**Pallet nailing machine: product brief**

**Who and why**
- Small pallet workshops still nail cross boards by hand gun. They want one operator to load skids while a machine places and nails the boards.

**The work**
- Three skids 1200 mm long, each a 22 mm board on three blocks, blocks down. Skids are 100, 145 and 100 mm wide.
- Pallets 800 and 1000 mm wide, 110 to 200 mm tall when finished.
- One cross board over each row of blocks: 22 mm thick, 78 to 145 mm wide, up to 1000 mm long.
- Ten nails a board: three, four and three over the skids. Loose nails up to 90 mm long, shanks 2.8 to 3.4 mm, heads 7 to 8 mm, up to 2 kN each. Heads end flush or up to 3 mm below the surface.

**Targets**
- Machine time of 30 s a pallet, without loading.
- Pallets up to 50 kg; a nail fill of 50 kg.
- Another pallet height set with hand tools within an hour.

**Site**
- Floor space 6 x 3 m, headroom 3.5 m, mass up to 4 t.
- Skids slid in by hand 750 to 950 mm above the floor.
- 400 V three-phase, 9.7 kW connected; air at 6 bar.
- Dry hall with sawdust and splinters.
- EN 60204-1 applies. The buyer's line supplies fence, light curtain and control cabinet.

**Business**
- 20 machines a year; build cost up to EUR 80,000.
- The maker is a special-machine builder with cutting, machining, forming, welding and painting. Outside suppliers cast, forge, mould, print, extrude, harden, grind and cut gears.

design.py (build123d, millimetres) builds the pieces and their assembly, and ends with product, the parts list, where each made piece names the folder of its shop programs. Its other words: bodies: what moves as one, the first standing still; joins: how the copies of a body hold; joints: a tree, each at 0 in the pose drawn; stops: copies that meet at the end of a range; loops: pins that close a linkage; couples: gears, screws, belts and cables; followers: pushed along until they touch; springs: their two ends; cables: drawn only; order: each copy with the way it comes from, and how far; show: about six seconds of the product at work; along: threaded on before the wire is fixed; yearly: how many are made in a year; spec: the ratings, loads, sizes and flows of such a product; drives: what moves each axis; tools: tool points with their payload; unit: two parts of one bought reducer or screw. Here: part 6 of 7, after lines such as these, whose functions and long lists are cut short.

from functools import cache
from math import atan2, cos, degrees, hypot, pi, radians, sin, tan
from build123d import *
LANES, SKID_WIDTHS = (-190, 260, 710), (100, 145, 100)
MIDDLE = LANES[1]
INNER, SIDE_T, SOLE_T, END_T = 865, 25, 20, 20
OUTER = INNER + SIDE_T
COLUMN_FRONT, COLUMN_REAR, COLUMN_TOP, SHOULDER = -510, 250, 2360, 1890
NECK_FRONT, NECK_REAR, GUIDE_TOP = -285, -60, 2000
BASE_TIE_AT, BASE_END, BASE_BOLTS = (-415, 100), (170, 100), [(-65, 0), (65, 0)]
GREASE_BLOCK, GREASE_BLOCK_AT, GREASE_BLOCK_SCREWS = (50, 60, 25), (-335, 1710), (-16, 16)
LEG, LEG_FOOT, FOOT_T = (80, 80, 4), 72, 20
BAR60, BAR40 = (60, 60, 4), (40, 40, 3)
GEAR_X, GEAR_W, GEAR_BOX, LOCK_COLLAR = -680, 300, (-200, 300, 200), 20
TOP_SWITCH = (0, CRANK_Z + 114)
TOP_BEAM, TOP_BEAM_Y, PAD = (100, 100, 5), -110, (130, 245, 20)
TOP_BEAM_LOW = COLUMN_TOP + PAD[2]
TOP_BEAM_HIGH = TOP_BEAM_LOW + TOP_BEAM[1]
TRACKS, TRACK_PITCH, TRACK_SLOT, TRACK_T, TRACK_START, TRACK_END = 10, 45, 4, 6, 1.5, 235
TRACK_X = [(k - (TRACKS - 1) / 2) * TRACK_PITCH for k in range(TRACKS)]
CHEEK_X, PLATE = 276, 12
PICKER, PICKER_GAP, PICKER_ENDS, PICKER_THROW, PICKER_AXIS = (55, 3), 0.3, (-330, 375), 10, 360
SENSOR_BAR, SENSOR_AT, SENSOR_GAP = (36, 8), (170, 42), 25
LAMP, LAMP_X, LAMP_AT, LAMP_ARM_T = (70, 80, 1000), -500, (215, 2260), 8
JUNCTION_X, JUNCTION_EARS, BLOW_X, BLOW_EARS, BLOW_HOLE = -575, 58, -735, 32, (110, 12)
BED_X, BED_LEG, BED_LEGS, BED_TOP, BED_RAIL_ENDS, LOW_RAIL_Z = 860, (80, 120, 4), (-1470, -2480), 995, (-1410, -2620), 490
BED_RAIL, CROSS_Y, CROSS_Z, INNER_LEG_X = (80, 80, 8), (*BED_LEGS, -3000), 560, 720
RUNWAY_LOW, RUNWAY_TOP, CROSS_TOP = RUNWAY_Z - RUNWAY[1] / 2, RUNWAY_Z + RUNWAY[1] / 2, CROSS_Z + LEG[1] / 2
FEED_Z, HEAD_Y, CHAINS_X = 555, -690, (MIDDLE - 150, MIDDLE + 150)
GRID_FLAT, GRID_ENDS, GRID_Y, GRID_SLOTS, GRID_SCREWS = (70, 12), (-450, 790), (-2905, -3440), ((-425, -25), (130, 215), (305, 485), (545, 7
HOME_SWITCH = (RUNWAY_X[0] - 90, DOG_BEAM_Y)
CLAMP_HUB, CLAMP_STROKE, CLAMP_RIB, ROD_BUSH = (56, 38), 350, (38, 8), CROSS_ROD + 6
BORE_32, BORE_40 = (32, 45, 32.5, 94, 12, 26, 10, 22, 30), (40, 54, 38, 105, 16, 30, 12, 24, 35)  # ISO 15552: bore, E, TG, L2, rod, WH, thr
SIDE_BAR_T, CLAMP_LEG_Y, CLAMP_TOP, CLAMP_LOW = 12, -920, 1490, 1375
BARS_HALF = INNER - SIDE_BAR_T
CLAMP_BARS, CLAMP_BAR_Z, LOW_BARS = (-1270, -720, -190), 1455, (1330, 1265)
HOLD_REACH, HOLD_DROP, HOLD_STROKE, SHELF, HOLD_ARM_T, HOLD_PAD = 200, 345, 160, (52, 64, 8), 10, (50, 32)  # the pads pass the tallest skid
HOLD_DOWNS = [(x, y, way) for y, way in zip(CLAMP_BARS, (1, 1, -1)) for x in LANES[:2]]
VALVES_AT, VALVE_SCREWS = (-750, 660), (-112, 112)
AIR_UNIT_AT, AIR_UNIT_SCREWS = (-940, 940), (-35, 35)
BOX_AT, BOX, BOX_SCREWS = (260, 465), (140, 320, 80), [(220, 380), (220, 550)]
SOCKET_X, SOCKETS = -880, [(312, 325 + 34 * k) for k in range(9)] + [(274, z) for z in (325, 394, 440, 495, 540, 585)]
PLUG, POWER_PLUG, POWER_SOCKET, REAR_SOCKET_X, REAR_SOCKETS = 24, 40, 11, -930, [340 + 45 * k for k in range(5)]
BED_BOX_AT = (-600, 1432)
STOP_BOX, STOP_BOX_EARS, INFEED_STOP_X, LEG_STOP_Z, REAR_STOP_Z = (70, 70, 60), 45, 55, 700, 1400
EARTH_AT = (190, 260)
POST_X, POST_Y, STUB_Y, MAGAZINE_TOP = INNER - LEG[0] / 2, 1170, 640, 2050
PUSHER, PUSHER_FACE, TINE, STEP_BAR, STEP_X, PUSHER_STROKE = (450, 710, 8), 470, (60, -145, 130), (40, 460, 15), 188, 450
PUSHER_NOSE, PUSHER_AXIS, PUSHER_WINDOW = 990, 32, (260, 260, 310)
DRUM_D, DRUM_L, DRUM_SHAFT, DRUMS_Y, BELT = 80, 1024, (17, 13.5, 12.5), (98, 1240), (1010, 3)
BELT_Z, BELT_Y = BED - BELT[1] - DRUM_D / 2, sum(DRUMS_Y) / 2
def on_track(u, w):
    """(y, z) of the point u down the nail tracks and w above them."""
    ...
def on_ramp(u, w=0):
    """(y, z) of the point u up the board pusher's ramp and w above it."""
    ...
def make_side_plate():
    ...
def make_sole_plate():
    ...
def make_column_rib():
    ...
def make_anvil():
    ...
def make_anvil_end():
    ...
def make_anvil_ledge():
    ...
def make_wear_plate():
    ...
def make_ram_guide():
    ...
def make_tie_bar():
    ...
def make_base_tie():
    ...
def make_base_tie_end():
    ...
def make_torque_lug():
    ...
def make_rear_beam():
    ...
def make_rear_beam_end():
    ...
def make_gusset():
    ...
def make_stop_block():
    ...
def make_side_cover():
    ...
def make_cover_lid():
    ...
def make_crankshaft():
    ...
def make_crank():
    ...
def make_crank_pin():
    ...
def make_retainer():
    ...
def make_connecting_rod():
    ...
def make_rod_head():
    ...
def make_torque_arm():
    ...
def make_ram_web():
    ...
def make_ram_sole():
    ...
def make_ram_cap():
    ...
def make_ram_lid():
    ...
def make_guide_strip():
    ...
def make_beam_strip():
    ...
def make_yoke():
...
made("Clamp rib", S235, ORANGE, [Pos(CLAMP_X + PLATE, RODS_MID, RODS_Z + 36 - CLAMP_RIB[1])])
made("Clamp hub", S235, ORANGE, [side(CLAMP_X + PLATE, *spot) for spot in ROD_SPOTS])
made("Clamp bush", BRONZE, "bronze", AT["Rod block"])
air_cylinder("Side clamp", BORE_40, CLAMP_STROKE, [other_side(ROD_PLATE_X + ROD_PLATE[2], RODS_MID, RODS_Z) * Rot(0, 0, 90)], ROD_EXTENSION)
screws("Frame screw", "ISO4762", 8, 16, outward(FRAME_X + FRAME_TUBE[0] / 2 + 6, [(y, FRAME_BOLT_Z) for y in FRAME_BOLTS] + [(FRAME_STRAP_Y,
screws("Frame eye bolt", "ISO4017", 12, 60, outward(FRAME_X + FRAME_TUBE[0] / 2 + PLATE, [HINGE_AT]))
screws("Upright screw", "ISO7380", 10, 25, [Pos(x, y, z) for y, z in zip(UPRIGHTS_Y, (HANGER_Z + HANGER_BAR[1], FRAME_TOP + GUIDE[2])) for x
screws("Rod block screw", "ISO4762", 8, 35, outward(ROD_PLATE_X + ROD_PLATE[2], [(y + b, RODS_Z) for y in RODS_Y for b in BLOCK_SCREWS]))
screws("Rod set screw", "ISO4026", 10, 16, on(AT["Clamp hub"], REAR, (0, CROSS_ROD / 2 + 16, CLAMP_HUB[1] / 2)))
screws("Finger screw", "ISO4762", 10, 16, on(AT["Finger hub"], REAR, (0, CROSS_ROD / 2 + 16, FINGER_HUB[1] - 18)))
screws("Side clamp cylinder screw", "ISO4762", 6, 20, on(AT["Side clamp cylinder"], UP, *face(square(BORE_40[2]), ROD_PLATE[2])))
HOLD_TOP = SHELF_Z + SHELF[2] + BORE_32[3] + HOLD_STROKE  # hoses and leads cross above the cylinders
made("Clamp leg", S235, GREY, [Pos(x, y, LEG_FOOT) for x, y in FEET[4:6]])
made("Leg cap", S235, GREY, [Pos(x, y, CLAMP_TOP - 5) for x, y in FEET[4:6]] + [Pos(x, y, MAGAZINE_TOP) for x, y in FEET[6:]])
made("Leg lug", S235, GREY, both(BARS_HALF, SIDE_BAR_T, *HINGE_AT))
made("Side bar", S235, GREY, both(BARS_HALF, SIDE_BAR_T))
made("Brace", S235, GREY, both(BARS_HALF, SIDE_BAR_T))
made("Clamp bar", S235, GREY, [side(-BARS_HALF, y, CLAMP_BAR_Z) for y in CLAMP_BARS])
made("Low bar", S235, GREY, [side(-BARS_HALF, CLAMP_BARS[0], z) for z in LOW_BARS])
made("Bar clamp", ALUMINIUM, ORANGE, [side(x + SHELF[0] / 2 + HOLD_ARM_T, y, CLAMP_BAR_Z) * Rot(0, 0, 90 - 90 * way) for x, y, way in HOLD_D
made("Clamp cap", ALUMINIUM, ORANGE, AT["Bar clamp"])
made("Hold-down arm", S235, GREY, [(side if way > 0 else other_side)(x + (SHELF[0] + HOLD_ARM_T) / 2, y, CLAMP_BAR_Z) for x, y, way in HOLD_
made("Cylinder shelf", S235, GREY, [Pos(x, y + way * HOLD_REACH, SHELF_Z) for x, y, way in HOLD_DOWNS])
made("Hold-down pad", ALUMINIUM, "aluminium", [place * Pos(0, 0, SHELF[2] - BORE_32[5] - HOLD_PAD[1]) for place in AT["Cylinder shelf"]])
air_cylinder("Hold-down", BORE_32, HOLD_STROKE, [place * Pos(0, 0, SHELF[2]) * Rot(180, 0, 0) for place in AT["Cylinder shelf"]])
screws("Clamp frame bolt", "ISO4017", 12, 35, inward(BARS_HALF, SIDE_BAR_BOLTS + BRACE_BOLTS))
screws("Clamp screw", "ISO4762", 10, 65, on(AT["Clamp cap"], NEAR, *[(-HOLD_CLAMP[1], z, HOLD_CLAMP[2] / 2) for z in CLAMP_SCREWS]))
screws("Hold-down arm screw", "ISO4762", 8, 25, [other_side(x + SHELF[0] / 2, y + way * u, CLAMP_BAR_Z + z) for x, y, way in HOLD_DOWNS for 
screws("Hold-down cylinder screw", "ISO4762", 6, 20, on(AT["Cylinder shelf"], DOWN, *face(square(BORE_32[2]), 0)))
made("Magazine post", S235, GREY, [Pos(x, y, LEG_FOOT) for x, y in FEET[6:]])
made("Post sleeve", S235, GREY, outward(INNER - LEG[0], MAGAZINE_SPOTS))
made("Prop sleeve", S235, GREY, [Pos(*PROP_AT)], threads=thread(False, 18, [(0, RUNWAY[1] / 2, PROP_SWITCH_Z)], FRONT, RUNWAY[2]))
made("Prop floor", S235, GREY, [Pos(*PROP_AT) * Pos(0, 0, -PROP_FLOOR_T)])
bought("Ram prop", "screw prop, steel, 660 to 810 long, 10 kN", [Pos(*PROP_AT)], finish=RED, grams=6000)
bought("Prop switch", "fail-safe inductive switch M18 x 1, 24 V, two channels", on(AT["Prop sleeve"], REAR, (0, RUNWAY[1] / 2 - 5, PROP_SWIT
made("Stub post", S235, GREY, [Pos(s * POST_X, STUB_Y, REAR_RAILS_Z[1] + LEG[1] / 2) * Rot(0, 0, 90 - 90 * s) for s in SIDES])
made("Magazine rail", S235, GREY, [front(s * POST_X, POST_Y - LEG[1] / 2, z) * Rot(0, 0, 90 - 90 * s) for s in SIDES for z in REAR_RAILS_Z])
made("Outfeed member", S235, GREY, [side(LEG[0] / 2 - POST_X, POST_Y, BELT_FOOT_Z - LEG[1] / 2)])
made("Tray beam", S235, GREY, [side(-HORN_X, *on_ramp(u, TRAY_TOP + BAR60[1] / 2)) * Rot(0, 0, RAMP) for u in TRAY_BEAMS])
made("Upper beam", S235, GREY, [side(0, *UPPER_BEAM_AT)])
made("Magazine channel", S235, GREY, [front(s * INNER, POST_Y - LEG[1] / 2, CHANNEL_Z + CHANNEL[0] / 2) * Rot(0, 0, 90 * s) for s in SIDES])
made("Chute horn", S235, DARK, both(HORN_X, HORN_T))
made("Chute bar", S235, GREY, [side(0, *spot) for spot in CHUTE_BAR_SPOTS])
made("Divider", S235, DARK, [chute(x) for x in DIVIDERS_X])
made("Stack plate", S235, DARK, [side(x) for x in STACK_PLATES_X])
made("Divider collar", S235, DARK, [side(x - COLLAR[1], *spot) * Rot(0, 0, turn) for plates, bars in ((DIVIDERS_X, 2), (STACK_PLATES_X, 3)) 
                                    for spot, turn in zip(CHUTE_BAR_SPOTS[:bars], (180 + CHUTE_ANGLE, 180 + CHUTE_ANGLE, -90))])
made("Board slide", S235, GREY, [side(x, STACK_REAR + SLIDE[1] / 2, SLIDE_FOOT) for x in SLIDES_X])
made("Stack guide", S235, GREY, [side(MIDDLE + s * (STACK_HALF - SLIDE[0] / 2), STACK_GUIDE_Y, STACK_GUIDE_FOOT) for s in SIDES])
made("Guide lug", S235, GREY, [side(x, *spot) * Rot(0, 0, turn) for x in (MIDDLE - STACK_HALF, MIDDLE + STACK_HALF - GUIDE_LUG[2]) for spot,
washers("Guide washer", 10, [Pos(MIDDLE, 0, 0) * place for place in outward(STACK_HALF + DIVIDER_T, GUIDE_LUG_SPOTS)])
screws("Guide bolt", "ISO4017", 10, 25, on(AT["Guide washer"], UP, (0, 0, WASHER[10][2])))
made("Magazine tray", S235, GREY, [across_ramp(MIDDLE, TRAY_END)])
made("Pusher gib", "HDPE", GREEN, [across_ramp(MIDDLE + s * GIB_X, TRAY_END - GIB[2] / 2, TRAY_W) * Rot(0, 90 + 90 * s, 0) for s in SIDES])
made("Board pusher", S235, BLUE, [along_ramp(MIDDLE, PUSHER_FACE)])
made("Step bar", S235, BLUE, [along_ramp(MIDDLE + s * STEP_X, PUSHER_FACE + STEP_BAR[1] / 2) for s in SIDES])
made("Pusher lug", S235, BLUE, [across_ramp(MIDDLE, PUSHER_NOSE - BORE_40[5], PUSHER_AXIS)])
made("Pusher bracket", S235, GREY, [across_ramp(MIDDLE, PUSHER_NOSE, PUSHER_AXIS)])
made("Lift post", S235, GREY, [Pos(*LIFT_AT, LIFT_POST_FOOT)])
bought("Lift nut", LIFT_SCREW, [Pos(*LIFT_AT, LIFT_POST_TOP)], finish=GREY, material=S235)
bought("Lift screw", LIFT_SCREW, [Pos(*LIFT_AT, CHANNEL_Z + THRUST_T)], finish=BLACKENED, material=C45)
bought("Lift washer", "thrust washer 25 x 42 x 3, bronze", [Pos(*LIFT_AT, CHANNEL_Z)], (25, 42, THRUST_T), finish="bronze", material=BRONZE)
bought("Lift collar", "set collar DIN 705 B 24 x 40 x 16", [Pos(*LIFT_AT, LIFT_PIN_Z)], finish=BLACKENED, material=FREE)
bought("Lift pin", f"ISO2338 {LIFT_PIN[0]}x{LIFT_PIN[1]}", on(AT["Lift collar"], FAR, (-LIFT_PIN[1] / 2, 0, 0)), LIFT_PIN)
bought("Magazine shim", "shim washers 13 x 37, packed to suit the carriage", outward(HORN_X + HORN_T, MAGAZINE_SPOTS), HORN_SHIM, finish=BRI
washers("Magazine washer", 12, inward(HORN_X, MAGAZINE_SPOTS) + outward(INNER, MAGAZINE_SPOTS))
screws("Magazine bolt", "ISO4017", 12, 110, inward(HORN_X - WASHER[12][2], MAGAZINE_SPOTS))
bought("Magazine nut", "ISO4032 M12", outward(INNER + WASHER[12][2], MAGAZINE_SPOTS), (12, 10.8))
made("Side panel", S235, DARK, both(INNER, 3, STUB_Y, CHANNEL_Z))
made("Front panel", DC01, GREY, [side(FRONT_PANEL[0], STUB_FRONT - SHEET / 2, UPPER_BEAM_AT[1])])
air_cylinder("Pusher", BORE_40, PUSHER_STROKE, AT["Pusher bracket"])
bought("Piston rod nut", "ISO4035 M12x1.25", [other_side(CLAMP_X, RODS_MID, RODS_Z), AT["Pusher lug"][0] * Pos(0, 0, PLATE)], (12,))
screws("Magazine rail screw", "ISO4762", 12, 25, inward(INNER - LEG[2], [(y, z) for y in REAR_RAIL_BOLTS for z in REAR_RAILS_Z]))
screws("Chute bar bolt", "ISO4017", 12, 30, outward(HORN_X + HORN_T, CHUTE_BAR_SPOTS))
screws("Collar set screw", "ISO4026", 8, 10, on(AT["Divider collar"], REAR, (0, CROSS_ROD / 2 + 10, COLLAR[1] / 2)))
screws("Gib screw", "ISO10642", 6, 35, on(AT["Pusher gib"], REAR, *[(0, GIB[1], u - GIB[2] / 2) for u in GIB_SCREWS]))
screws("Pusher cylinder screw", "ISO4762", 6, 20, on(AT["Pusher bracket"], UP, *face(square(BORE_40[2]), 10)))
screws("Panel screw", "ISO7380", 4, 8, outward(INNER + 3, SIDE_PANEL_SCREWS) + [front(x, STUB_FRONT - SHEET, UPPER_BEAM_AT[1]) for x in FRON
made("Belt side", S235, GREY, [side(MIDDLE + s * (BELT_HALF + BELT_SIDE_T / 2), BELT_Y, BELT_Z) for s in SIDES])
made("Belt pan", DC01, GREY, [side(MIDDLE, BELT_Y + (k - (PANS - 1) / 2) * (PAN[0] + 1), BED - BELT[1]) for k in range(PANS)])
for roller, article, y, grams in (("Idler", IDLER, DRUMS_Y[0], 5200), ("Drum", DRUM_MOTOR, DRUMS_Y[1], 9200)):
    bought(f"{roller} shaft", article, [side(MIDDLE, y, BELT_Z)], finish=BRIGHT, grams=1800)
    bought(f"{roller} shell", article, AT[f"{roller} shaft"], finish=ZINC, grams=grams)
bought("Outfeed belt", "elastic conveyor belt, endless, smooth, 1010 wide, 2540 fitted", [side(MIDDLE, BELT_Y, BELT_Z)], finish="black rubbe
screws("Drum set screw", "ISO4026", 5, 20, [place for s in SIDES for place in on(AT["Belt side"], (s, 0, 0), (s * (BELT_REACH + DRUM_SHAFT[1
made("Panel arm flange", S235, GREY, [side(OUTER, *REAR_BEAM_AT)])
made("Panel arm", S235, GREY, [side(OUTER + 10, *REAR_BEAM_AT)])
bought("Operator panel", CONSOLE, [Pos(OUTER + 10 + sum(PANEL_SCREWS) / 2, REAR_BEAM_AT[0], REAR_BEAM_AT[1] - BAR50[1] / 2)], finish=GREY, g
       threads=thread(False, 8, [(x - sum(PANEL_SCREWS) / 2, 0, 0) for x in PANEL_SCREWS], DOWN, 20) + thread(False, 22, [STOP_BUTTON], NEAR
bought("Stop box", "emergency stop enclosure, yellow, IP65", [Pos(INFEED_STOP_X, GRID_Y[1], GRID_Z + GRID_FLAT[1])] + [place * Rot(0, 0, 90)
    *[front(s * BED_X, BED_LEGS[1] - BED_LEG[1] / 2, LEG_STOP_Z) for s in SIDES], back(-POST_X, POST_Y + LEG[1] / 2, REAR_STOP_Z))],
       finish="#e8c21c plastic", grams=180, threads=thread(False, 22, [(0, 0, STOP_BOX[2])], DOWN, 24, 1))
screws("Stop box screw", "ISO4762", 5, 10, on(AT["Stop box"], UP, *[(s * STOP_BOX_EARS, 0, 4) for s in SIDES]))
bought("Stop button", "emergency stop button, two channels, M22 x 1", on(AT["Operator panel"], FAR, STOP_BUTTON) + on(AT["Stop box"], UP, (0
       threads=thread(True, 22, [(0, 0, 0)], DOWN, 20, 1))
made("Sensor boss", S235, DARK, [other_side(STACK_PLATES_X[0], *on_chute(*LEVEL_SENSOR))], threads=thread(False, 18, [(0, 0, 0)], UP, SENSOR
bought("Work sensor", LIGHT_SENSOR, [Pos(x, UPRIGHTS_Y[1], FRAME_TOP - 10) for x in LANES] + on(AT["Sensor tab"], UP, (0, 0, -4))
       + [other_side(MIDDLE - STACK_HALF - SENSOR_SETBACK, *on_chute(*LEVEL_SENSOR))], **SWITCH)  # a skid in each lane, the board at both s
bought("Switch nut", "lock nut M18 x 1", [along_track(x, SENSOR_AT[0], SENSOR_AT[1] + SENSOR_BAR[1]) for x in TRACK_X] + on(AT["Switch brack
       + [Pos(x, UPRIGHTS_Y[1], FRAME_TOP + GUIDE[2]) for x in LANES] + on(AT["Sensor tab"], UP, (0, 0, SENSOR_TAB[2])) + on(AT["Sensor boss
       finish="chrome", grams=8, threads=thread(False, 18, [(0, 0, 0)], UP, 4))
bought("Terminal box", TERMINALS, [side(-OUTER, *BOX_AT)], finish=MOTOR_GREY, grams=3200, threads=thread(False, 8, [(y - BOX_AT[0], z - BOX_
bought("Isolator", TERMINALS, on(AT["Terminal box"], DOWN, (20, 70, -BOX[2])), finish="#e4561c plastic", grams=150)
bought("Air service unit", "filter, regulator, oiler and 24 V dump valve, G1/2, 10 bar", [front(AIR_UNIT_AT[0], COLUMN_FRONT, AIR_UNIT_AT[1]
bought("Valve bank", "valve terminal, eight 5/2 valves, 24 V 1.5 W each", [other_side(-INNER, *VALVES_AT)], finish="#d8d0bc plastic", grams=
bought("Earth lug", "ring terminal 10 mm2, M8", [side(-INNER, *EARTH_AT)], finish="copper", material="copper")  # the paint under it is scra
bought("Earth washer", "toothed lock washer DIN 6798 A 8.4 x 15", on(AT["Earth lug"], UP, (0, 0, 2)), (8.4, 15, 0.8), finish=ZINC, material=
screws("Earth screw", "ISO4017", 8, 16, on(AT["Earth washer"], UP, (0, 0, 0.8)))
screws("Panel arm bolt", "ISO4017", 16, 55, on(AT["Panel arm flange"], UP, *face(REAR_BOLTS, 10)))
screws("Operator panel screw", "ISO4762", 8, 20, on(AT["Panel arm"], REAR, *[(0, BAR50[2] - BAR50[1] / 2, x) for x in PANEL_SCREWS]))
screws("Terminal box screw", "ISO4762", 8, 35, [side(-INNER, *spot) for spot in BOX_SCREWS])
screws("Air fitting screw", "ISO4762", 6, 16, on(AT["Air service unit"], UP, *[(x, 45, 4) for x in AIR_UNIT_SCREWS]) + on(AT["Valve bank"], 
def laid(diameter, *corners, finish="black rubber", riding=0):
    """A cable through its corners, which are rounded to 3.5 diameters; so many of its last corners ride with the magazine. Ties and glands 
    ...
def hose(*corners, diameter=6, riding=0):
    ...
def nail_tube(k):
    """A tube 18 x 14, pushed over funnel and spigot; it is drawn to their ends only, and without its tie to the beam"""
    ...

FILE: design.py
def to_socket(k, x, z):
    """The last run of a cable that comes along the near column at x and z."""
    y, level = SOCKETS[k]
    return [(x, y, z)] * (z != level) + [(x, y, level), (SOCKET_X, y, level)]


def along_sole(k, y, z=SOLE_T + 7):
    x = 15 - INNER + 13 * k
    return [(x, y, z), *to_socket(k, x, z)]


def from_rear_socket(k, y):
    return [(REAR_SOCKET_X, BOX_AT[0] + BOX[0] / 2 + SOCKET_X + OUTER, REAR_SOCKETS[k]), (REAR_SOCKET_X, y, REAR_SOCKETS[k])]


def to_bed_box(n, y, z):
    """The last run of lead n, which comes across the bed at y and z, to the junction box on the clamp frame."""
    x, gland = 5 * n - 730, BED_BOX_AT[0] + 6.5 * (n - 5.5)
    return [(x, y, z), (x, gland, z), (x, gland, BED_BOX_AT[1]), (105 - BARS_HALF, gland, BED_BOX_AT[1])]


def switch_of(cylinder, kind, stroke):
    return (cylinder * Pos(end_switch(kind, stroke, 1))).position


def hold_down_lead(k):
    at, z = switch_of(AT["Hold-down cylinder"][k], BORE_32, HOLD_STROKE), HOLD_TOP + 5 * (k + 1)
    return laid(4, at, (at.X - 22, at.Y, at.Z), (at.X - 22, at.Y, z), *to_bed_box(k, at.Y, z))


def work_lead(k):
    """From the sensors of the skids (0 to 2) and of the deck board (3, 4)."""
    at, n = (AT["Work sensor"][k] * Pos(0, 0, 66)).position, k + len(HOLD_DOWNS)
    if k < len(LANES):
        return laid(4, at, (at.X, at.Y, 1168 + 6 * k), (5 * n - 730, at.Y, 1168 + 6 * k), *to_bed_box(n, at.Y, 1205 + 6 * k))
    return laid(4, at, (at.X, at.Y, 1180), (at.X, -126 - 8 * k, 1180), (at.X, -126 - 8 * k, 1262 + 6 * k), *to_bed_box(n, -126 - 8 * k, 1262 + 6 * k))


def to_pusher(x, u, at):
    """A slack loop up to the magazine, and across behind the tray to a point on the pusher's cylinder."""
    near = at.X - 25 - (u - 1240) / 2
    return [(x, 1500, 1000), (x, *on_ramp(u, PUSHER_AXIS + 130)), (x, *on_ramp(u, PUSHER_AXIS)), (near, *on_ramp(u, PUSHER_AXIS)), (near, at.Y, at.Z), at]


def round_the_portal(k, gap):
    """Along the top beam, down the far column's front edge and back under the base tie."""
    x, top, y, low = INNER + gap, TOP_BEAM_HIGH + 7, COLUMN_FRONT - 7, BASE_TIE_AT[1] - LEG[1] / 2 - gap
    return [(460, -162 + gap, top), (x - 60, -162 + gap, top), (x - 25, -185, top), (x, NECK_FRONT - 5, TOP_BEAM_LOW + 20), (x, y, SHOULDER), (x, y, low), (x - 130, y, low), (x - 230, -450 + gap, low), *along_sole(k, -450 + gap, low)]


def from_valve(n, x, y):
    """Hose n of the valve bank, up from its port and in over the brace to x and y."""
    port_x, port_y, z = -INNER - 36 + 18 * (n % 2), VALVES_AT[0] + 24 * (n // 2 - 3.5), 710 + 7 * (n % 2) + 14 * (n > 3)
    return [(port_x, port_y, VALVES_AT[1] + 25), (port_x, port_y, z), (x, port_y, z), (x, y, z)]


def hold_down_hose(k, port):
    (x, y, way), n = HOLD_DOWNS[k], 2 * k + port
    lane, rise, top, row = 6.5 * n - 838, CLAMP_LEG_Y + LEG[1] / 2 + 4, CLAMP_BAR_Z + BAR60[1] / 2 + 4, n % 4
    inlet = (AT["Hold-down cylinder"][k] * Pos(air_port(BORE_32, HOLD_STROKE, port))).position
    leave, drop, across = LANES[0] - 70 - 8 * row, inlet.X - 32 + 8 * port, HOLD_TOP + 22 + 8 * port
    run = [(leave, inlet.Y, across), (drop, inlet.Y, across), (drop, inlet.Y, inlet.Z)] if k % 2 else [(leave, inlet.Y, inlet.Z)]
    track = y + way * (7 * row - 20)
    return hose(*from_valve(n + 4, lane, rise), (lane, rise, top + 16), (lane, track, top + 2), (leave, track, top), (leave, y + way * 70, top), (leave, inlet.Y, top - 45), *run, inlet)


def sensor_lead(k):
    x, (y, z), drop, low = JUNCTION_X + 36 - 8 * k, on_track(SENSOR_AT[0], SENSOR_GAP + 88 + 4 * k), PICKER_ENDS[0] - 10 - 4 * k, TOP_BEAM_HIGH + 15 + 4 * k
    return laid(4, (TRACK_X[k], *on_track(SENSOR_AT[0], SENSOR_GAP + 66)), (TRACK_X[k], y, z), (drop, y, z), (drop, y, low), (x, y, low), (x, JUNCTION_REAR, low))


def air_ports(name, kind, stroke):
    return [(AT[name][0] * Pos(air_port(kind, stroke, port))).position for port in (0, 1)]


JUNCTION_REAR, JUNCTION_Z, BLOW_Z = TOP_BEAM_Y + 35, TOP_BEAM_HIGH + 35, TOP_BEAM_HIGH + 17
RAM_MOTOR_X, AIR_OUTLET = GEAR_X + GEAR_W / 2, AIR_UNIT_AT[0] + 50
PICKER_LEAD, CLAMP_SWITCH, LEVEL_LEAD = (AT["Picker gearmotor"][0] * Pos(57, 78, 46)).position, switch_of(AT["Side clamp cylinder"][0], BORE_40, CLAMP_STROKE), (AT["Work sensor"][5] * Pos(0, 0, 66)).position
LEG_STOP = (BED_X - STOP_BOX[1] / 2, BED_LEGS[1] - (BED_LEG[1] + STOP_BOX[2]) / 2)
GREASE_POINT = (AT["Grease nipple"][5] * Pos(0, 0, 10)).position
PROP_LEAD = (AT["Prop switch"][0] * Pos(0, 0, 66)).position

# The cabinet is left out, with its 32 A fuses, a breaker for each motor and the fused 24 V rail; the cables end at the sockets of the terminal box.
# Each motor and the panel is earthed through its own cable, and the frame through the 10 mm2 lead on the near column.
# Ram, hopper crank and chains are open: the machine may run only inside the line's fence and light curtain, which are left out
# Rails: 3 x 400 V 32 A from the mains through the isolator; 24 V 10 A from the cabinet's supply; air at 6 bar from the service unit.
# Ram motor 7.5 kW, 15 A: inverter U1, which limits it to 23 A; brake on K1, protector and slip monitor on U1; 4G6 + 3 x 2 x 1 to the 40 A socket 12. Its encoder: U1, socket 10.
# Feed motor 1.5 kW, 3.4 A: inverter U2, brake on K2, protector on U2; 4G1.5 + 2 x 2 x 0.75 to socket 5. Its encoder: counter input of the PLC, socket 3.
# Hopper motor 0.25 kW, 0.8 A: contactor K3, brake rectifier on K3, protector in K3's coil circuit; 4G1.5 + 2 x 2 x 0.75 to socket 6.
# Picker motor 0.09 kW, 0.4 A: inverter U3, brake on K4, protector and encoder on U3; hybrid cable 4G1.5 + 5 x 2 x 0.25 to socket 7.
# Drum motor 0.18 kW, 0.6 A: contactor K5, protector in K5's coil circuit; 7G0.75 to socket 16.
# Home and top-dead-centre switches: PLC inputs, sockets 1 and 11. Ten track sensors, lamp (1 A) and blow valve: junction box 1, 18 x 0.5 to socket 13.
# End switches of hold-downs and side clamp, three skid sensors and two board sensors: junction box 2, 25 x 0.34 to socket 8. Pusher's end switches: socket 17. Magazine sensor: socket 18.
# The feed runs only with all cylinders home; the crank only with skids in the lanes, one board at both stops, nails in the tracks and the pusher drawn back.
# Valve bank (0.5 A): eight PLC outputs, socket 4. Panel (1 A): socket 14.
# Stop buttons, both channels of each to the safety relay: panel, socket 15; infeed end and both bed legs in series, socket 9; magazine, fed through the switch of the ram's prop, socket 19. Fence and light curtain: socket 20.
# Any of them drops the safety relay, which cuts U1 to U3, K3 and K5, lets the brakes close, and vents the dump valve (socket 2).
CABLES = [
    *[nail_tube(k) for k in range(TRACKS)],
    laid(4, (*HOME_SWITCH, 648), (*HOME_SWITCH, CROSS_Z), (HOME_SWITCH[0], -2523, CROSS_Z), (-780, -2523, CROSS_Z), (-780, -2523, LOW_RAIL_Z), (-817, -2400, LOW_RAIL_Z), (-817, -1390, LOW_RAIL_Z),
         (-817, -1390, 3), (-870, -1000, 3), (-870, -700, 3), *along_sole(0, -600)),
    laid(5, (AIR_OUTLET, -570, 925), (-837, -570, 925), *along_sole(1, -570)),
    laid(7, (MOTOR_KEY - 29, HEAD_Y, 110), (-824, HEAD_Y, 110), *along_sole(2, -600)),
    laid(9, (-INNER - 27, VALVES_AT[0] + 60, 605), (-INNER - 27, VALVES_AT[0] + 60, 200), (-811, VALVES_AT[0] + 60, 80), *along_sole(3, -620)),
    laid(11, (MOTOR_KEY - 51, -585, 330), (-798, -585, 330), *along_sole(4, -585)),
    laid(11, (-11.5, -480, 1870), (60, -480, 1870), (45, -420, 2200), (45, -168, 2430), (300, -168, 2430), (360, -175, 2487), *round_the_portal(5, 7)),
    laid(11, PICKER_LEAD, (350, PICKER_LEAD.Y, PICKER_LEAD.Z), (350, PICKER_LEAD.Y, 2430), (330, -20, 2430), (330, -40, 2510), (330, -135, 2487), *round_the_portal(6, 19)),
    laid(11, (-759, BED_BOX_AT[0], BED_BOX_AT[1] - 35), *along_sole(7, BED_BOX_AT[0])),
    laid(6, (-LEG_STOP[0], LEG_STOP[1] + 15, LEG_STOP_Z - 15), (-795, LEG_STOP[1] + 15, LEG_STOP_Z - 15), (-795, LEG_STOP[1] + 15, 470), (-808, -2400, 470), (-808, -1390, 470), (-808, -1390, 4),
         (-746, -1000, 4), (-746, -700, 4), *along_sole(8, -600)),
    laid(6, (INFEED_STOP_X, GRID_Y[1] - STOP_BOX[1] / 2, 800), (INFEED_STOP_X, -3540, 800), (INFEED_STOP_X, -3540, 700), (-60, -3540, 700), (-60, -3540, CROSS_TOP + 4), (-60, LEG_STOP[1], CROSS_TOP + 4),
         (-785, LEG_STOP[1], CROSS_TOP + 4), (-785, LEG_STOP[1], LEG_STOP_Z), (-LEG_STOP[0], LEG_STOP[1], LEG_STOP_Z)),
    laid(6, (LEG_STOP[0], LEG_STOP[1] - 15, LEG_STOP_Z), (785, LEG_STOP[1] - 15, LEG_STOP_Z), (785, LEG_STOP[1] - 15, 540), (-775, LEG_STOP[1] - 15, 540),
         (-775, LEG_STOP[1] - 15, LEG_STOP_Z + 15), (-LEG_STOP[0], LEG_STOP[1] - 15, LEG_STOP_Z + 15)),
    laid(7, (RAM_MOTOR_X - 35, 990, 250), (-700, 990, 250), *to_socket(9, -700, 250)),
    laid(4, (66 - OUTER, *TOP_SWITCH), (-790, *TOP_SWITCH), *to_socket(10, -790, TOP_SWITCH[1])),
    laid(18, (RAM_MOTOR_X - 78, 520, SOCKETS[11][1]), (-705, 520, SOCKETS[11][1]), *to_socket(11, -705, SOCKETS[11][1])),
    laid(10, (JUNCTION_X - 25, JUNCTION_REAR, JUNCTION_Z), (JUNCTION_X - 25, -30, JUNCTION_Z), (-842, -30, JUNCTION_Z), (-842, -30, 2260), (-842, -135, 2180), (-842, -135, SOCKETS[12][1]),
         *to_socket(12, -842, SOCKETS[12][1])),
    laid(10, (1195, 262, 1640), (-760, 262, 1640), *to_socket(13, -760, 1200)),
    laid(6, (AT["Stop button"][0] * Pos(0, 0, -20)).position, (AT["Stop button"][0] * Pos(0, 0, -225)).position, (1170, 262, 1652), (-774, 262, 1652), *to_socket(14, -774, 1200)),
    laid(8, *from_rear_socket(0, DRUMS_Y[1]), (-330, DRUMS_Y[1], REAR_SOCKETS[0]), (-330, DRUMS_Y[1], BELT_Z), (MIDDLE - DRUM_L / 2 - DRUM_SHAFT[2], DRUMS_Y[1], BELT_Z)),
    laid(4, *from_rear_socket(1, 1300), (-700, 1300, REAR_SOCKETS[1]), (-700, 1300, 850), *to_pusher(-700, 1300, switch_of(AT["Pusher cylinder"][0], BORE_40, PUSHER_STROKE)), riding=5),
    laid(4, *from_rear_socket(2, 1280), (-690, 1280, REAR_SOCKETS[2]), (-690, 1280, 850), (-690, 1500, 1000), (-690, 1250, 1330), (-690, LEVEL_LEAD.Y, 1330), (-400, LEVEL_LEAD.Y, 1330),
         (-400, LEVEL_LEAD.Y, LEVEL_LEAD.Z), LEVEL_LEAD, riding=5),
    laid(6, *from_rear_socket(3, POST_Y + 70), (REAR_SOCKET_X, POST_Y + 70, REAR_STOP_Z), (-POST_X - STOP_BOX[1] / 2, POST_Y + 70, REAR_STOP_Z)),
    laid(4, PROP_LEAD, (PROP_LEAD.X, 1350, PROP_LEAD.Z), (-880, 1350, PROP_LEAD.Z), (-880, POST_Y + 70, PROP_LEAD.Z), (-880, POST_Y + 70, REAR_STOP_Z - 15),
         (-POST_X - STOP_BOX[1] / 2, POST_Y + 70, REAR_STOP_Z - 15)),
    *[hold_down_lead(k) for k in range(len(HOLD_DOWNS))],
    *[work_lead(k) for k in range(5)],
    laid(4, CLAMP_SWITCH, (CLAMP_SWITCH.X, CLAMP_SWITCH.Y, 1075), (930, CLAMP_SWITCH.Y, 1075), (930, -1380, 1075), (930, -1380, 1186), (-675, -1380, 1186), *to_bed_box(11, -1380, 1223)),
    laid(6, (INNER - 12, GREASE_BLOCK_AT[0] - 15, GREASE_BLOCK_AT[1] + GREASE_BLOCK[1] / 2), (INNER - 12, GREASE_BLOCK_AT[0] - 15, 1925), (INNER - 12, -290, 1975), (INNER - 12, -200, 1975),
         (GREASE_POINT.X, -135, 1930), (GREASE_POINT.X, -135, GREASE_POINT.Z), GREASE_POINT),  # grease line to the upper guide
    laid(6, (4 - INNER, EARTH_AT[0] + 26, EARTH_AT[1]), (4 - INNER, 290, EARTH_AT[1]), (-930, 290, EARTH_AT[1]), (-930, 290, BOX_AT[1] - BOX[1] / 2), finish="#7fb030 plastic"),
    *[sensor_lead(k) for k in range(TRACKS)],
    laid(5, (LAMP_X + 10, LAMP_AT[0], LAMP_AT[1] + LAMP[1] / 2), (LAMP_X + 10, LAMP_AT[0], 2325), (LAMP_X + 3, 150, 2325), (LAMP_X + 3, 90, LAMP_AT[1]), (LAMP_X + 3, -35, LAMP_AT[1]),
         (LAMP_X + 3, -35, JUNCTION_Z), (JUNCTION_X + 35, -35, JUNCTION_Z), (JUNCTION_X + 35, JUNCTION_REAR, JUNCTION_Z)),
    laid(5, (BLOW_X + 18, TOP_BEAM_Y, JUNCTION_Z + 15), (JUNCTION_X - 45, TOP_BEAM_Y, JUNCTION_Z + 15)),
    hose((AIR_OUTLET, -550, 940), (-820, -550, 940), (-820, -550, 800), (-892, -560, 710), (-892, -560, 630), (-892, VALVES_AT[0] + 100, 630), diameter=10),
    hose((AIR_OUTLET, -528, 958), (-846, -528, 958), (-846, -500, 1040), (-846, -500, SHOULDER), (-846, NECK_FRONT - 6, 2340), (-846, NECK_FRONT - 6, 2400), (-846, -170, BLOW_Z),
         (-846, TOP_BEAM_Y, BLOW_Z), (BLOW_X - 22, TOP_BEAM_Y, BLOW_Z)),
    hose((BLOW_X, TOP_BEAM_Y + 18, BLOW_Z), (BLOW_X, -50, BLOW_Z), (BLOW_X + 60, 75, BLOW_Z), (-400, 75, BLOW_Z), (-400, 75, on_track(*BLOW_HOLE)[1]), (-400, *on_track(*BLOW_HOLE)),
         (-CHEEK_X, *on_track(*BLOW_HOLE))),
    *[hold_down_hose(k, port) for k in range(len(HOLD_DOWNS)) for port in (0, 1)],
    *[hose(*from_valve(n, x, -1400), (x, -1400, z), (far, -1400, z), (far, at.Y, z), *[(far, at.Y, 1050), (at.X, at.Y, 1050)] * n, at)
      for n, at in enumerate(air_ports("Side clamp cylinder", BORE_40, CLAMP_STROKE)) for x, z, far in [(8 * n - 740, CROSS_Z + 8 * n, 904 + 8 * n)]],
    *[hose(*from_valve(n + 2, x, -620), (x, -620, 500), (x, rear, 500), (x, rear, 850), *to_pusher(x, 1240 + 20 * n, at), riding=5)
      for n, at in enumerate(air_ports("Pusher cylinder", BORE_40, PUSHER_STROKE)) for x, rear in [(8 * n - 720, POST_Y + 46 + 8 * n)]],
]


def placed(name, piece):
    return [place * piece for place in AT[name]]


if __name__ == "__main__":
    assembly = Compound(children=[
        *placed("Side plate", make_side_plate()),  # Side plate
        *placed("Sole plate", make_sole_plate()),  # Sole plate
        *placed("Column rib", make_column_rib()),  # Column rib
        *placed("Anvil", make_anvil()),  # Anvil
        *placed("Anvil end", make_anvil_end()),  # Anvil end
        *placed("Anvil ledge", make_anvil_ledge()),  # Anvil ledge
        *placed("Wear plate", make_wear_plate()),  # Wear plate
        *placed("Ram guide", make_ram_guide()),  # Ram guide
        *placed("Tie bar", make_tie_bar()),  # Tie bar
        *placed("Base tie", make_base_tie()),  # Base tie
        *placed("Base tie end", make_base_tie_end()),  # Base tie end
        *placed("Torque lug", make_torque_lug()),  # Torque lug
        *placed("Rear beam", make_rear_beam()),  # Rear beam
        *placed("Rear beam end", make_rear_beam_end()),  # Rear beam end
        *placed("Gusset", make_gusset()),  # Gusset
        *placed("Stop block", make_stop_block()),  # Stop block
        *placed("Side cover", make_side_cover()),  # Side cover
        *placed("Cover lid", make_cover_lid()),  # Cover lid

        *placed("Buffer post", make_buffer_post()),  # Buffer post
        *placed("Anvil bolt", make_screw(*SIZES["Anvil bolt"])),  # Anvil bolt
        *placed("Anvil dowel", make_dowel(*SIZES["Anvil dowel"])),  # Anvil dowel
        *placed("Wear plate screw", make_screw(*SIZES["Wear plate screw"])),  # Wear plate screw
        *placed("Ram guide bolt", make_screw(*SIZES["Ram guide bolt"])),  # Ram guide bolt
        *placed("Tie bolt", make_screw(*SIZES["Tie bolt"])),  # Tie bolt
        *placed("Base tie bolt", make_screw(*SIZES["Base tie bolt"])),  # Base tie bolt
        *placed("Rear beam bolt", make_screw(*SIZES["Rear beam bolt"])),  # Rear beam bolt
        *placed("Stop block bolt", make_screw(*SIZES["Stop block bolt"])),  # Stop block bolt
        *placed("Stop screw", make_stop_screw()),  # Stop screw
        *placed("Stop screw nut", make_nut(*SIZES["Stop screw nut"])),  # Stop screw nut
        *placed("Cover screw", make_screw(*SIZES["Cover screw"])),  # Cover screw
        *placed("Cover lid screw", make_screw(*SIZES["Cover lid screw"])),  # Cover lid screw
        *placed("Grease block", make_grease_block()),  # Grease block
        *placed("Grease block screw", make_screw(*SIZES["Grease block screw"])),  # Grease block screw
        *placed("Grease nipple", make_grease_nipple()),  # Grease nipple
        *placed("Crankshaft", make_crankshaft()),  # Crankshaft
        *placed("Crank", make_crank()),  # Crank
        *placed("Crank pin", make_crank_pin()),  # Crank pin
        *placed("Connecting rod", make_connecting_rod()),  # Connecting rod
        *placed("Rod head", make_rod_head()),  # Rod head
        *placed("Retainer", make_retainer()),  # Retainer
        *placed("Torque arm", make_torque_arm()),  # Torque arm
        *placed("Ram gearmotor", make_ram_gearmotor()),  # Ram gearmotor
        *placed("Ram gear shaft", make_ram_gear_shaft()),  # Ram gear shaft
        *placed("Shrink disc", make_shrink_disc()),  # Shrink disc
        *placed("Main bearing housing", make_flange_housing(*SIZES["Main bearing housing"])),  # Main bearing housing
        *placed("Main bearing insert", make_bearing_insert(*SIZES["Main bearing insert"])),  # Main bearing insert
        *placed("Rod bearing inner ring", make_rod_bearing_inner_ring()),  # Rod bearing inner ring
        *placed("Rod bearing outer ring", make_rod_bearing_outer_ring()),  # Rod bearing outer ring
        *placed("Cross pin", make_dowel(*SIZES["Cross pin"])),  # Cross pin
        *placed("Main bearing set screw", make_screw(*SIZES["Main bearing set screw"])),  # Main bearing set screw
        *placed("Main bearing bolt", make_screw(*SIZES["Main bearing bolt"])),  # Main bearing bolt
        *placed("Retainer bolt", make_screw(*SIZES["Retainer bolt"])),  # Retainer bolt
        *placed("Torque arm bolt", make_screw(*SIZES["Torque arm bolt"])),  # Torque arm bolt
        *placed("Torque lug bolt", make_screw(*SIZES["Torque lug bolt"])),  # Torque lug bolt
        *placed("Ram web", make_ram_web()),  # Ram web
        *placed("Ram sole", make_ram_sole()),  # Ram sole
        *placed("Ram cap", make_ram_cap()),  # Ram cap
        *placed("Ram lid", make_ram_lid()),  # Ram lid
        *placed("Guide shim", make_shim(*SIZES["Guide shim"])),  # Guide shim
        *placed("Guide strip", make_guide_strip()),  # Guide strip
        *placed("Yoke", make_yoke()),  # Yoke
        *placed("Trunnion", make_trunnion()),  # Trunnion
        *placed("Yoke pad", make_yoke_pad()),  # Yoke pad
        *placed("Thrust washer", make_thrust_washer()),  # Thrust washer
        *placed("Bar packer", make_bar_packer()),  # Bar packer
        *placed("Driver bar", make_driver_bar()),  # Driver bar
        *placed("Height screw", make_height_screw()),  # Height screw
        *placed("Height nut", make_height_nut()),  # Height nut
        *placed("Nut keeper", make_nut_keeper()),  # Nut keeper
        *placed("Keeper screw", make_screw(*SIZES["Keeper screw"])),  # Keeper screw
        *placed("Shim ring", make_ring(*SIZES["Shim ring"])),  # Shim ring
        *placed("Height sprocket", make_sprocket(*SIZES["Height sprocket"])),  # Height sprocket
        *placed("Height chain", make_chain(*SIZES["Height chain"])),  # Height chain
        *placed("Height lock nut", make_nut(*SIZES["Height lock nut"])),  # Height lock nut
        *placed("Height sprocket screw", make_screw(*SIZES["Height sprocket screw"])),  # Height sprocket screw
        *placed("Height nut screw", make_screw(*SIZES["Height nut screw"])),  # Height nut screw
        *placed("Ram cap screw", make_screw(*SIZES["Ram cap screw"])),  # Ram cap screw
        *placed("Ram lid screw", make_screw(*SIZES["Ram lid screw"])),  # Ram lid screw
        *placed("Guide strip screw", make_screw(*SIZES["Guide strip screw"])),  # Guide strip screw
        *placed("Driver bar screw", make_screw(*SIZES["Driver bar screw"])),  # Driver bar screw
        *placed("Driver", make_driver()),  # Driver
        *placed("Driver piston", make_driver_piston()),  # Driver piston
        *placed("Cartridge", make_cartridge()),  # Cartridge
        *placed("Cartridge head", make_cartridge_head()),  # Cartridge head
        *placed("Driver bolt", make_driver_bolt()),  # Driver bolt
        *placed("Disc springs", make_disc_springs()),  # Disc springs
        *placed("Stack pin", make_stack_pin()),  # Stack pin
        *placed("Chuck", make_chuck()),  # Chuck
        *placed("Jaw", make_jaw()),  # Jaw
        *placed("Jaw spring", make_jaw_spring()),  # Jaw spring
        *placed("Jaw pin", make_dowel(*SIZES["Jaw pin"])),  # Jaw pin
        *placed("Tube spigot", make_tube_spigot()),  # Tube spigot
        *placed("Chuck bar", make_chuck_bar()),  # Chuck bar
        *placed("Bar spacer", make_bar_spacer()),  # Bar spacer
        *placed("Beam slide", make_beam_slide()),  # Beam slide
        *placed("Beam shim", make_shim(*SIZES["Beam shim"])),  # Beam shim
        *placed("Beam strip", make_beam_strip()),  # Beam strip
        *placed("Beam strip screw", make_screw(*SIZES["Beam strip screw"])),  # Beam strip screw
        *placed("Stop lug", make_stop_lug()),  # Stop lug
        *placed("Spring lug", make_spring_lug()),  # Spring lug
        *placed("Spring post", make_spring_post()),  # Spring post
        *placed("Beam spring", make_beam_spring()),  # Beam spring
        *placed("Spring peg", make_spring_peg()),  # Spring peg
        *placed("Strap", make_strap()),  # Strap
        *placed("Buffer seat", make_buffer_seat()),  # Buffer seat
        *placed("Beam buffer", make_beam_buffer()),  # Beam buffer
        *placed("Strap bush", make_strap_bush()),  # Strap bush
        *placed("Strap washer", make_ring(*SIZES["Strap washer"])),  # Strap washer
        *placed("Chuck washer", make_ring(*SIZES["Chuck washer"])),  # Chuck washer
        *placed("Chuck lock washer", make_ring(*SIZES["Chuck lock washer"])),  # Chuck lock washer
        *placed("Strap bush bolt", make_screw(*SIZES["Strap bush bolt"])),  # Strap bush bolt
        *placed("Strap bolt", make_screw(*SIZES["Strap bolt"])),  # Strap bolt
        *placed("Chuck screw", make_screw(*SIZES["Chuck screw"])),  # Chuck screw
        *placed("Spring post screw", make_screw(*SIZES["Spring post screw"])),  # Spring post screw
        *placed("Spring peg screw", make_screw(*SIZES["Spring peg screw"])),  # Spring peg screw
        *placed("Top beam", make_top_beam()),  # Top beam
        *placed("Beam pad", make_beam_pad()),  # Beam pad
        *placed("Beam ear", make_beam_ear()),  # Beam ear
        *placed("Feeder cheek", make_feeder_cheek()),  # Feeder cheek
        *placed("Track comb", make_track_comb()),  # Track comb
        *placed("Track strip", make_track_strip()),  # Track strip
        *placed("Picker", make_picker()),  # Picker
        *placed("Picker bed", make_picker_bed()),  # Picker bed
        *placed("Picker guide", make_picker_guide()),  # Picker guide
        *placed("Nail gate", make_nail_gate()),  # Nail gate
        *placed("Gate bar", make_gate_bar()),  # Gate bar
        *placed("Sensor bar", make_sensor_bar()),  # Sensor bar
        *placed("Funnel bar", make_funnel_bar()),  # Funnel bar
        *placed("Funnel", make_funnel()),  # Funnel
        *placed("Picker bracket", make_picker_bracket()),  # Picker bracket
        *placed("Eccentric", make_eccentric()),  # Eccentric
        *placed("Picker cover", make_picker_cover()),  # Picker cover
        *placed("Lamp arm", make_lamp_arm()),  # Lamp arm
        *placed("Hopper bracket", make_hopper_bracket()),  # Hopper bracket
        *placed("Hopper tray", make_hopper_tray()),  # Hopper tray
        *placed("Hopper comb", make_hopper_comb()),  # Hopper comb
        *placed("Hopper hood", make_hopper_hood()),  # Hopper hood
        *placed("Hood lid", make_hood_lid()),  # Hood lid
        *placed("Hopper side", make_hopper_side()),  # Hopper side
        *placed("Hopper arm", make_hopper_arm()),  # Hopper arm
        *placed("Pivot bush", make_pivot_bush()),  # Pivot bush
        *placed("Hopper link", make_hopper_link()),  # Hopper link
        *placed("Crank disc", make_crank_disc()),  # Crank disc
        *placed("Disc hub", make_disc_hub()),  # Disc hub
        *placed("Disc stud", make_disc_stud()),  # Disc stud
        *placed("Hopper gearmotor", make_hopper_gearmotor()),  # Hopper gearmotor
        *placed("Hopper gear shaft", make_hopper_gear_shaft()),  # Hopper gear shaft
        *placed("Picker gearmotor", make_picker_gearmotor()),  # Picker gearmotor
        *placed("Picker gear shaft", make_picker_gear_shaft()),  # Picker gear shaft
        *placed("Eccentric pin", make_dowel(*SIZES["Eccentric pin"])),  # Eccentric pin
        *placed("Shoulder screw", make_shoulder_screw()),  # Shoulder screw
        *placed("Pivot nut", make_nut(*SIZES["Pivot nut"])),  # Pivot nut
        *placed("Disc washer", make_ring(*SIZES["Disc washer"])),  # Disc washer
        *placed("Track sensor", make_proximity_switch()),  # Track sensor
        *placed("Lamp", make_lamp()),  # Lamp
        *placed("Junction box", make_junction_box()),  # Junction box
        *placed("Blow valve", make_blow_valve()),  # Blow valve
        *placed("Top beam bolt", make_screw(*SIZES["Top beam bolt"])),  # Top beam bolt
        *placed("Track screw", make_screw(*SIZES["Track screw"])),  # Track screw
        *placed("Picker guide screw", make_screw(*SIZES["Picker guide screw"])),  # Picker guide screw
        *placed("Funnel screw", make_screw(*SIZES["Funnel screw"])),  # Funnel screw
        *placed("Gate screw", make_screw(*SIZES["Gate screw"])),  # Gate screw
        *placed("Picker motor screw", make_screw(*SIZES["Picker motor screw"])),  # Picker motor screw
        *placed("Eccentric set screw", make_screw(*SIZES["Eccentric set screw"])),  # Eccentric set screw
        *placed("Picker cover screw", make_screw(*SIZES["Picker cover screw"])),  # Picker cover screw
        *placed("Lamp screw", make_screw(*SIZES["Lamp screw"])),  # Lamp screw
        *placed("Hopper motor bolt", make_screw(*SIZES["Hopper motor bolt"])),  # Hopper motor bolt
        *placed("Disc bolt", make_screw(*SIZES["Disc bolt"])),  # Disc bolt
        *placed("Disc stud bolt", make_screw(*SIZES["Disc stud bolt"])),  # Disc stud bolt
        *placed("Hood lid screw", make_screw(*SIZES["Hood lid screw"])),  # Hood lid screw
        *placed("Box ear screw", make_screw(*SIZES["Box ear screw"])),  # Box ear screw
        *placed("Bed leg", make_bed_leg()),  # Bed leg
        *placed("Inner leg", make_inner_leg()),  # Inner leg
        *placed("Foot plate", make_foot_plate()),  # Foot plate
        *placed("Long foot plate", make_long_foot_plate()),  # Long foot plate
        *placed("Bed rail", make_bed_rail()),  # Bed rail
        *placed("Low rail", make_low_rail()),  # Low rail
        *placed("Cross member", make_cross_member()),  # Cross member
        *placed("Runway", make_runway()),  # Runway
        *placed("Runway pad", make_runway_pad()),  # Runway pad
        *placed("Runway flange", make_runway_flange()),  # Runway flange
        *placed("Bearing hanger", make_bearing_hanger()),  # Bearing hanger
        *placed("Outrigger", make_outrigger()),  # Outrigger
        *placed("Motor hanger", make_motor_hanger()),  # Motor hanger
        *placed("Take-up rail", make_take_up_rail()),  # Take-up rail
        *placed("Take-up end", make_take_up_end()),  # Take-up end
        *placed("Bearer", make_bearer()),  # Bearer
        *placed("Bearer post", make_bearer_post()),  # Bearer post
        *placed("Switch bracket", make_switch_bracket()),  # Switch bracket
        *placed("Sled way", make_sled_way()),  # Sled way
        *placed("Head shaft", make_head_shaft()),  # Head shaft
        *placed("Tail shaft", make_tail_shaft()),  # Tail shaft
        *placed("Sled", make_sled()),  # Sled
        *placed("Chain lug", make_chain_lug()),  # Chain lug
        *placed("Sled riser", make_sled_riser()),  # Sled riser
        *placed("Dog beam", make_dog_beam()),  # Dog beam
        *placed("Dog foot", make_dog_foot()),  # Dog foot
        *placed("Dog cheek", make_dog_cheek()),  # Dog cheek

        *placed("Spring horn", make_spring_horn()),  # Spring horn
        *placed("Dog post", make_dog_post()),  # Dog post
        *placed("Dog", make_dog()),  # Dog
        *placed("Dog face", make_dog_face()),  # Dog face
        *placed("Dog spring", make_dog_spring()),  # Dog spring
        *placed("Dog pin", make_dowel(*SIZES["Dog pin"])),  # Dog pin
        *placed("Hook pin", make_hook_pin()),  # Hook pin
        *placed("Grid flat", make_grid_flat()),  # Grid flat
        *placed("Lane rail", make_lane_rail()),  # Lane rail
        *placed("Lane fence", make_lane_fence()),  # Lane fence
        *placed("Infeed rail", make_infeed_rail()),  # Infeed rail
        *placed("Rail foot", make_rail_foot()),  # Rail foot
        *placed("Rail washer", make_ring(*SIZES["Rail washer"])),  # Rail washer
        *placed("Rail bolt", make_screw(*SIZES["Rail bolt"])),  # Rail bolt
        *placed("Board stop post", make_board_stop_post()),  # Board stop post
        *placed("Board stop", make_board_stop()),  # Board stop
        *placed("Sensor tab", make_sensor_tab()),  # Sensor tab
        *placed("Board stop washer", make_ring(*SIZES["Board stop washer"])),  # Board stop washer
        *placed("Board stop bolt", make_screw(*SIZES["Board stop bolt"])),  # Board stop bolt
        *placed("Chain guide", make_chain_guide()),  # Chain guide
        *placed("Chain guide screw", make_screw(*SIZES["Chain guide screw"])),  # Chain guide screw
        *placed("Levelling foot", make_levelling_foot()),  # Levelling foot
        *placed("Foot nut", make_nut(*SIZES["Foot nut"])),  # Foot nut
        *placed("Feed gearmotor", make_feed_gearmotor()),  # Feed gearmotor
        *placed("Feed gear shaft", make_feed_gear_shaft()),  # Feed gear shaft
        *placed("Head bearing housing", make_flange_housing(*SIZES["Head bearing housing"])),  # Head bearing housing
        *placed("Head bearing insert", make_bearing_insert(*SIZES["Head bearing insert"])),  # Head bearing insert
        *placed("Take-up housing", make_take_up_housing()),  # Take-up housing
        *placed("Take-up insert", make_bearing_insert(*SIZES["Take-up insert"])),  # Take-up insert
        *placed("Feed sprocket", make_sprocket(*SIZES["Feed sprocket"])),  # Feed sprocket
        *placed("Feed chain", make_chain(*SIZES["Feed chain"])),  # Feed chain
        *placed("Attachment link", make_attachment_link()),  # Attachment link
        *placed("Link screw", make_screw(*SIZES["Link screw"])),  # Link screw
        *placed("Link nut", make_nut(*SIZES["Link nut"])),  # Link nut
        *placed("Feed key", make_key(*SIZES["Feed key"])),  # Feed key
        *placed("Gear key", make_key(*SIZES["Gear key"])),  # Gear key
        *placed("Buffer", make_buffer()),  # Buffer
        *placed("Position switch", make_proximity_switch()),  # Position switch
        *placed("Outer skid", make_skid(*SIZES["Outer skid"])),  # Outer skid
        *placed("Middle skid", make_skid(*SIZES["Middle skid"])),  # Middle skid
        *placed("Runway bolt", make_screw(*SIZES["Runway bolt"])),  # Runway bolt
        *placed("Way screw", make_screw(*SIZES["Way screw"])),  # Way screw
        *placed("Head bearing bolt", make_screw(*SIZES["Head bearing bolt"])),  # Head bearing bolt
        *placed("Insert set screw", make_screw(*SIZES["Insert set screw"])),  # Insert set screw
        *placed("Feed gear set screw", make_screw(*SIZES["Feed gear set screw"])),  # Feed gear set screw
        *placed("Sprocket set screw", make_screw(*SIZES["Sprocket set screw"])),  # Sprocket set screw
        *placed("Feed motor bolt", make_screw(*SIZES["Feed motor bolt"])),  # Feed motor bolt
        *placed("Tension bolt", make_rod(*SIZES["Tension bolt"])),  # Tension bolt
        *placed("Tension nut", make_nut(*SIZES["Tension nut"])),  # Tension nut
        *placed("Dog screw", make_screw(*SIZES["Dog screw"])),  # Dog screw
        *placed("Dog foot bolt", make_screw(*SIZES["Dog foot bolt"])),  # Dog foot bolt
        *placed("Grid screw", make_screw(*SIZES["Grid screw"])),  # Grid screw
        *placed("Frame tube", make_frame_tube()),  # Frame tube
        *placed("Frame lug", make_frame_lug()),  # Frame lug
        *placed("Frame strap", make_frame_strap()),  # Frame strap
        *placed("Frame eye", make_frame_eye()),  # Frame eye
        *placed("Frame boss", make_frame_boss()),  # Frame boss
        *placed("Rear guide", make_rear_guide()),  # Rear guide
        *placed("Guide end", make_guide_end()),  # Guide end
        *placed("Front guide", make_front_guide()),  # Front guide
        *placed("Hanger bar", make_hanger_bar()),  # Hanger bar
        *placed("Front upright", make_front_upright()),  # Front upright
        *placed("Upright head", make_upright_head()),  # Upright head
        *placed("Rear upright", make_rear_upright()),  # Rear upright
        *placed("Cradle rail", make_cradle_rail()),  # Cradle rail
        *placed("Near rod plate", make_near_rod_plate()),  # Near rod plate
        *placed("Far rod plate", make_far_rod_plate()),  # Far rod plate
        *placed("Rod block", make_rod_block()),  # Rod block
        *placed("Cross rod", make_cross_rod()),  # Cross rod
        *placed("Finger", make_finger()),  # Finger
        *placed("Finger hub", make_finger_hub()),  # Finger hub
        *placed("Side clamp", make_side_clamp()),  # Side clamp
        *placed("Finger shoe", make_finger_shoe()),  # Finger shoe
        *placed("Clamp rib", make_clamp_rib()),  # Clamp rib
        *placed("Clamp hub", make_clamp_hub()),  # Clamp hub
        *placed("Clamp bush", make_clamp_bush()),  # Clamp bush
        *placed("Side clamp cylinder", make_air_cylinder(*SIZES["Side clamp cylinder"])),  # Side clamp cylinder
        *placed("Side clamp piston rod", make_piston_rod(*SIZES["Side clamp piston rod"])),  # Side clamp piston rod
        *placed("Frame screw", make_screw(*SIZES["Frame screw"])),  # Frame screw
        *placed("Frame eye bolt", make_screw(*SIZES["Frame eye bolt"])),  # Frame eye bolt
        *placed("Upright screw", make_screw(*SIZES["Upright screw"])),  # Upright screw
        *placed("Rod block screw", make_screw(*SIZES["Rod block screw"])),  # Rod block screw
        *placed("Rod set screw", make_screw(*SIZES["Rod set screw"])),  # Rod set screw
        *placed("Finger screw", make_screw(*SIZES["Finger screw"])),  # Finger screw
        *placed("Side clamp cylinder screw", make_screw(*SIZES["Side clamp cylinder screw"])),  # Side clamp cylinder screw
        *placed("Clamp leg", make_clamp_leg()),  # Clamp leg
        *placed("Leg cap", make_leg_cap()),  # Leg cap
        *placed("Leg lug", make_leg_lug()),  # Leg lug
        *placed("Side bar", make_side_bar()),  # Side bar
        *placed("Brace", make_brace()),  # Brace
        *placed("Clamp bar", make_clamp_bar()),  # Clamp bar
        *placed("Low bar", make_low_bar()),  # Low bar
        *placed("Bar clamp", make_bar_clamp()),  # Bar clamp
        *placed("Clamp cap", make_clamp_cap()),  # Clamp cap
        *placed("Hold-down arm", make_hold_down_arm()),  # Hold-down arm
        *placed("Cylinder shelf", make_cylinder_shelf()),  # Cylinder shelf
        *placed("Hold-down pad", make_hold_down_pad()),  # Hold-down pad
        *placed("Hold-down cylinder", make_air_cylinder(*SIZES["Hold-down cylinder"])),  # Hold-down cylinder
        *placed("Hold-down piston rod", make_piston_rod(*SIZES["Hold-down piston rod"])),  # Hold-down piston rod
        *placed("Clamp frame bolt", make_screw(*SIZES["Clamp frame bolt"])),  # Clamp frame bolt
        *placed("Clamp screw", make_screw(*SIZES["Clamp screw"])),  # Clamp screw
        *placed("Hold-down arm screw", make_screw(*SIZES["Hold-down arm screw"])),  # Hold-down arm screw
        *placed("Hold-down cylinder screw", make_screw(*SIZES["Hold-down cylinder screw"])),  # Hold-down cylinder screw
        *placed("Magazine post", make_magazine_post()),  # Magazine post
        *placed("Post sleeve", make_post_sleeve()),  # Post sleeve
        *placed("Prop sleeve", make_prop_sleeve()),  # Prop sleeve
        *placed("Prop floor", make_prop_floor()),  # Prop floor
        *placed("Ram prop", make_ram_prop()),  # Ram prop
        *placed("Prop switch", make_proximity_switch()),  # Prop switch
        *placed("Stub post", make_stub_post()),  # Stub post
        *placed("Magazine rail", make_magazine_rail()),  # Magazine rail
        *placed("Outfeed member", make_outfeed_member()),  # Outfeed member
        *placed("Tray beam", make_tray_beam()),  # Tray beam
        *placed("Upper beam", make_upper_beam()),  # Upper beam
        *placed("Magazine channel", make_magazine_channel()),  # Magazine channel
        *placed("Chute horn", make_chute_horn()),  # Chute horn
        *placed("Chute bar", make_chute_bar()),  # Chute bar
        *placed("Divider", make_divider()),  # Divider
        *placed("Stack plate", make_stack_plate()),  # Stack plate
        *placed("Divider collar", make_divider_collar()),  # Divider collar
        *placed("Board slide", make_board_slide()),  # Board slide
        *placed("Stack guide", make_stack_guide()),  # Stack guide
        *placed("Guide lug", make_guide_lug()),  # Guide lug
        *placed("Guide washer", make_ring(*SIZES["Guide washer"])),  # Guide washer
        *placed("Guide bolt", make_screw(*SIZES["Guide bolt"])),  # Guide bolt
        *placed("Magazine tray", make_magazine_tray()),  # Magazine tray
        *placed("Pusher gib", make_pusher_gib()),  # Pusher gib
        *placed("Board pusher", make_board_pusher()),  # Board pusher
        *placed("Step bar", make_step_bar()),  # Step bar
        *placed("Pusher lug", make_pusher_lug()),  # Pusher lug
        *placed("Pusher bracket", make_pusher_bracket()),  # Pusher bracket
        *placed("Lift post", make_lift_post()),  # Lift post
        *placed("Lift nut", make_lift_nut()),  # Lift nut
        *placed("Lift screw", make_lift_screw()),  # Lift screw
        *placed("Lift washer", make_ring(*SIZES["Lift washer"])),  # Lift washer
        *placed("Lift collar", make_lift_collar()),  # Lift collar
        *placed("Lift pin", make_dowel(*SIZES["Lift pin"])),  # Lift pin
        *placed("Magazine shim", make_ring(*SIZES["Magazine shim"])),  # Magazine shim
        *placed("Magazine washer", make_ring(*SIZES["Magazine washer"])),  # Magazine washer
        *placed("Magazine bolt", make_screw(*SIZES["Magazine bolt"])),  # Magazine bolt
        *placed("Magazine nut", make_nut(*SIZES["Magazine nut"])),  # Magazine nut
        *placed("Side panel", make_side_panel()),  # Side panel
        *placed("Front panel", make_front_panel()),  # Front panel
        *placed("Pusher cylinder", make_air_cylinder(*SIZES["Pusher cylinder"])),  # Pusher cylinder
        *placed("Pusher piston rod", make_piston_rod(*SIZES["Pusher piston rod"])),  # Pusher piston rod
        *placed("Piston rod nut", make_nut(*SIZES["Piston rod nut"])),  # Piston rod nut
        *placed("Magazine rail screw", make_screw(*SIZES["Magazine rail screw"])),  # Magazine rail screw
        *placed("Chute bar bolt", make_screw(*SIZES["Chute bar bolt"])),  # Chute bar bolt
        *placed("Collar set screw", make_screw(*SIZES["Collar set screw"])),  # Collar set screw
        *placed("Gib screw", make_screw(*SIZES["Gib screw"])),  # Gib screw
        *placed("Pusher cylinder screw", make_screw(*SIZES["Pusher cylinder screw"])),  # Pusher cylinder screw
        *placed("Panel screw", make_screw(*SIZES["Panel screw"])),  # Panel screw
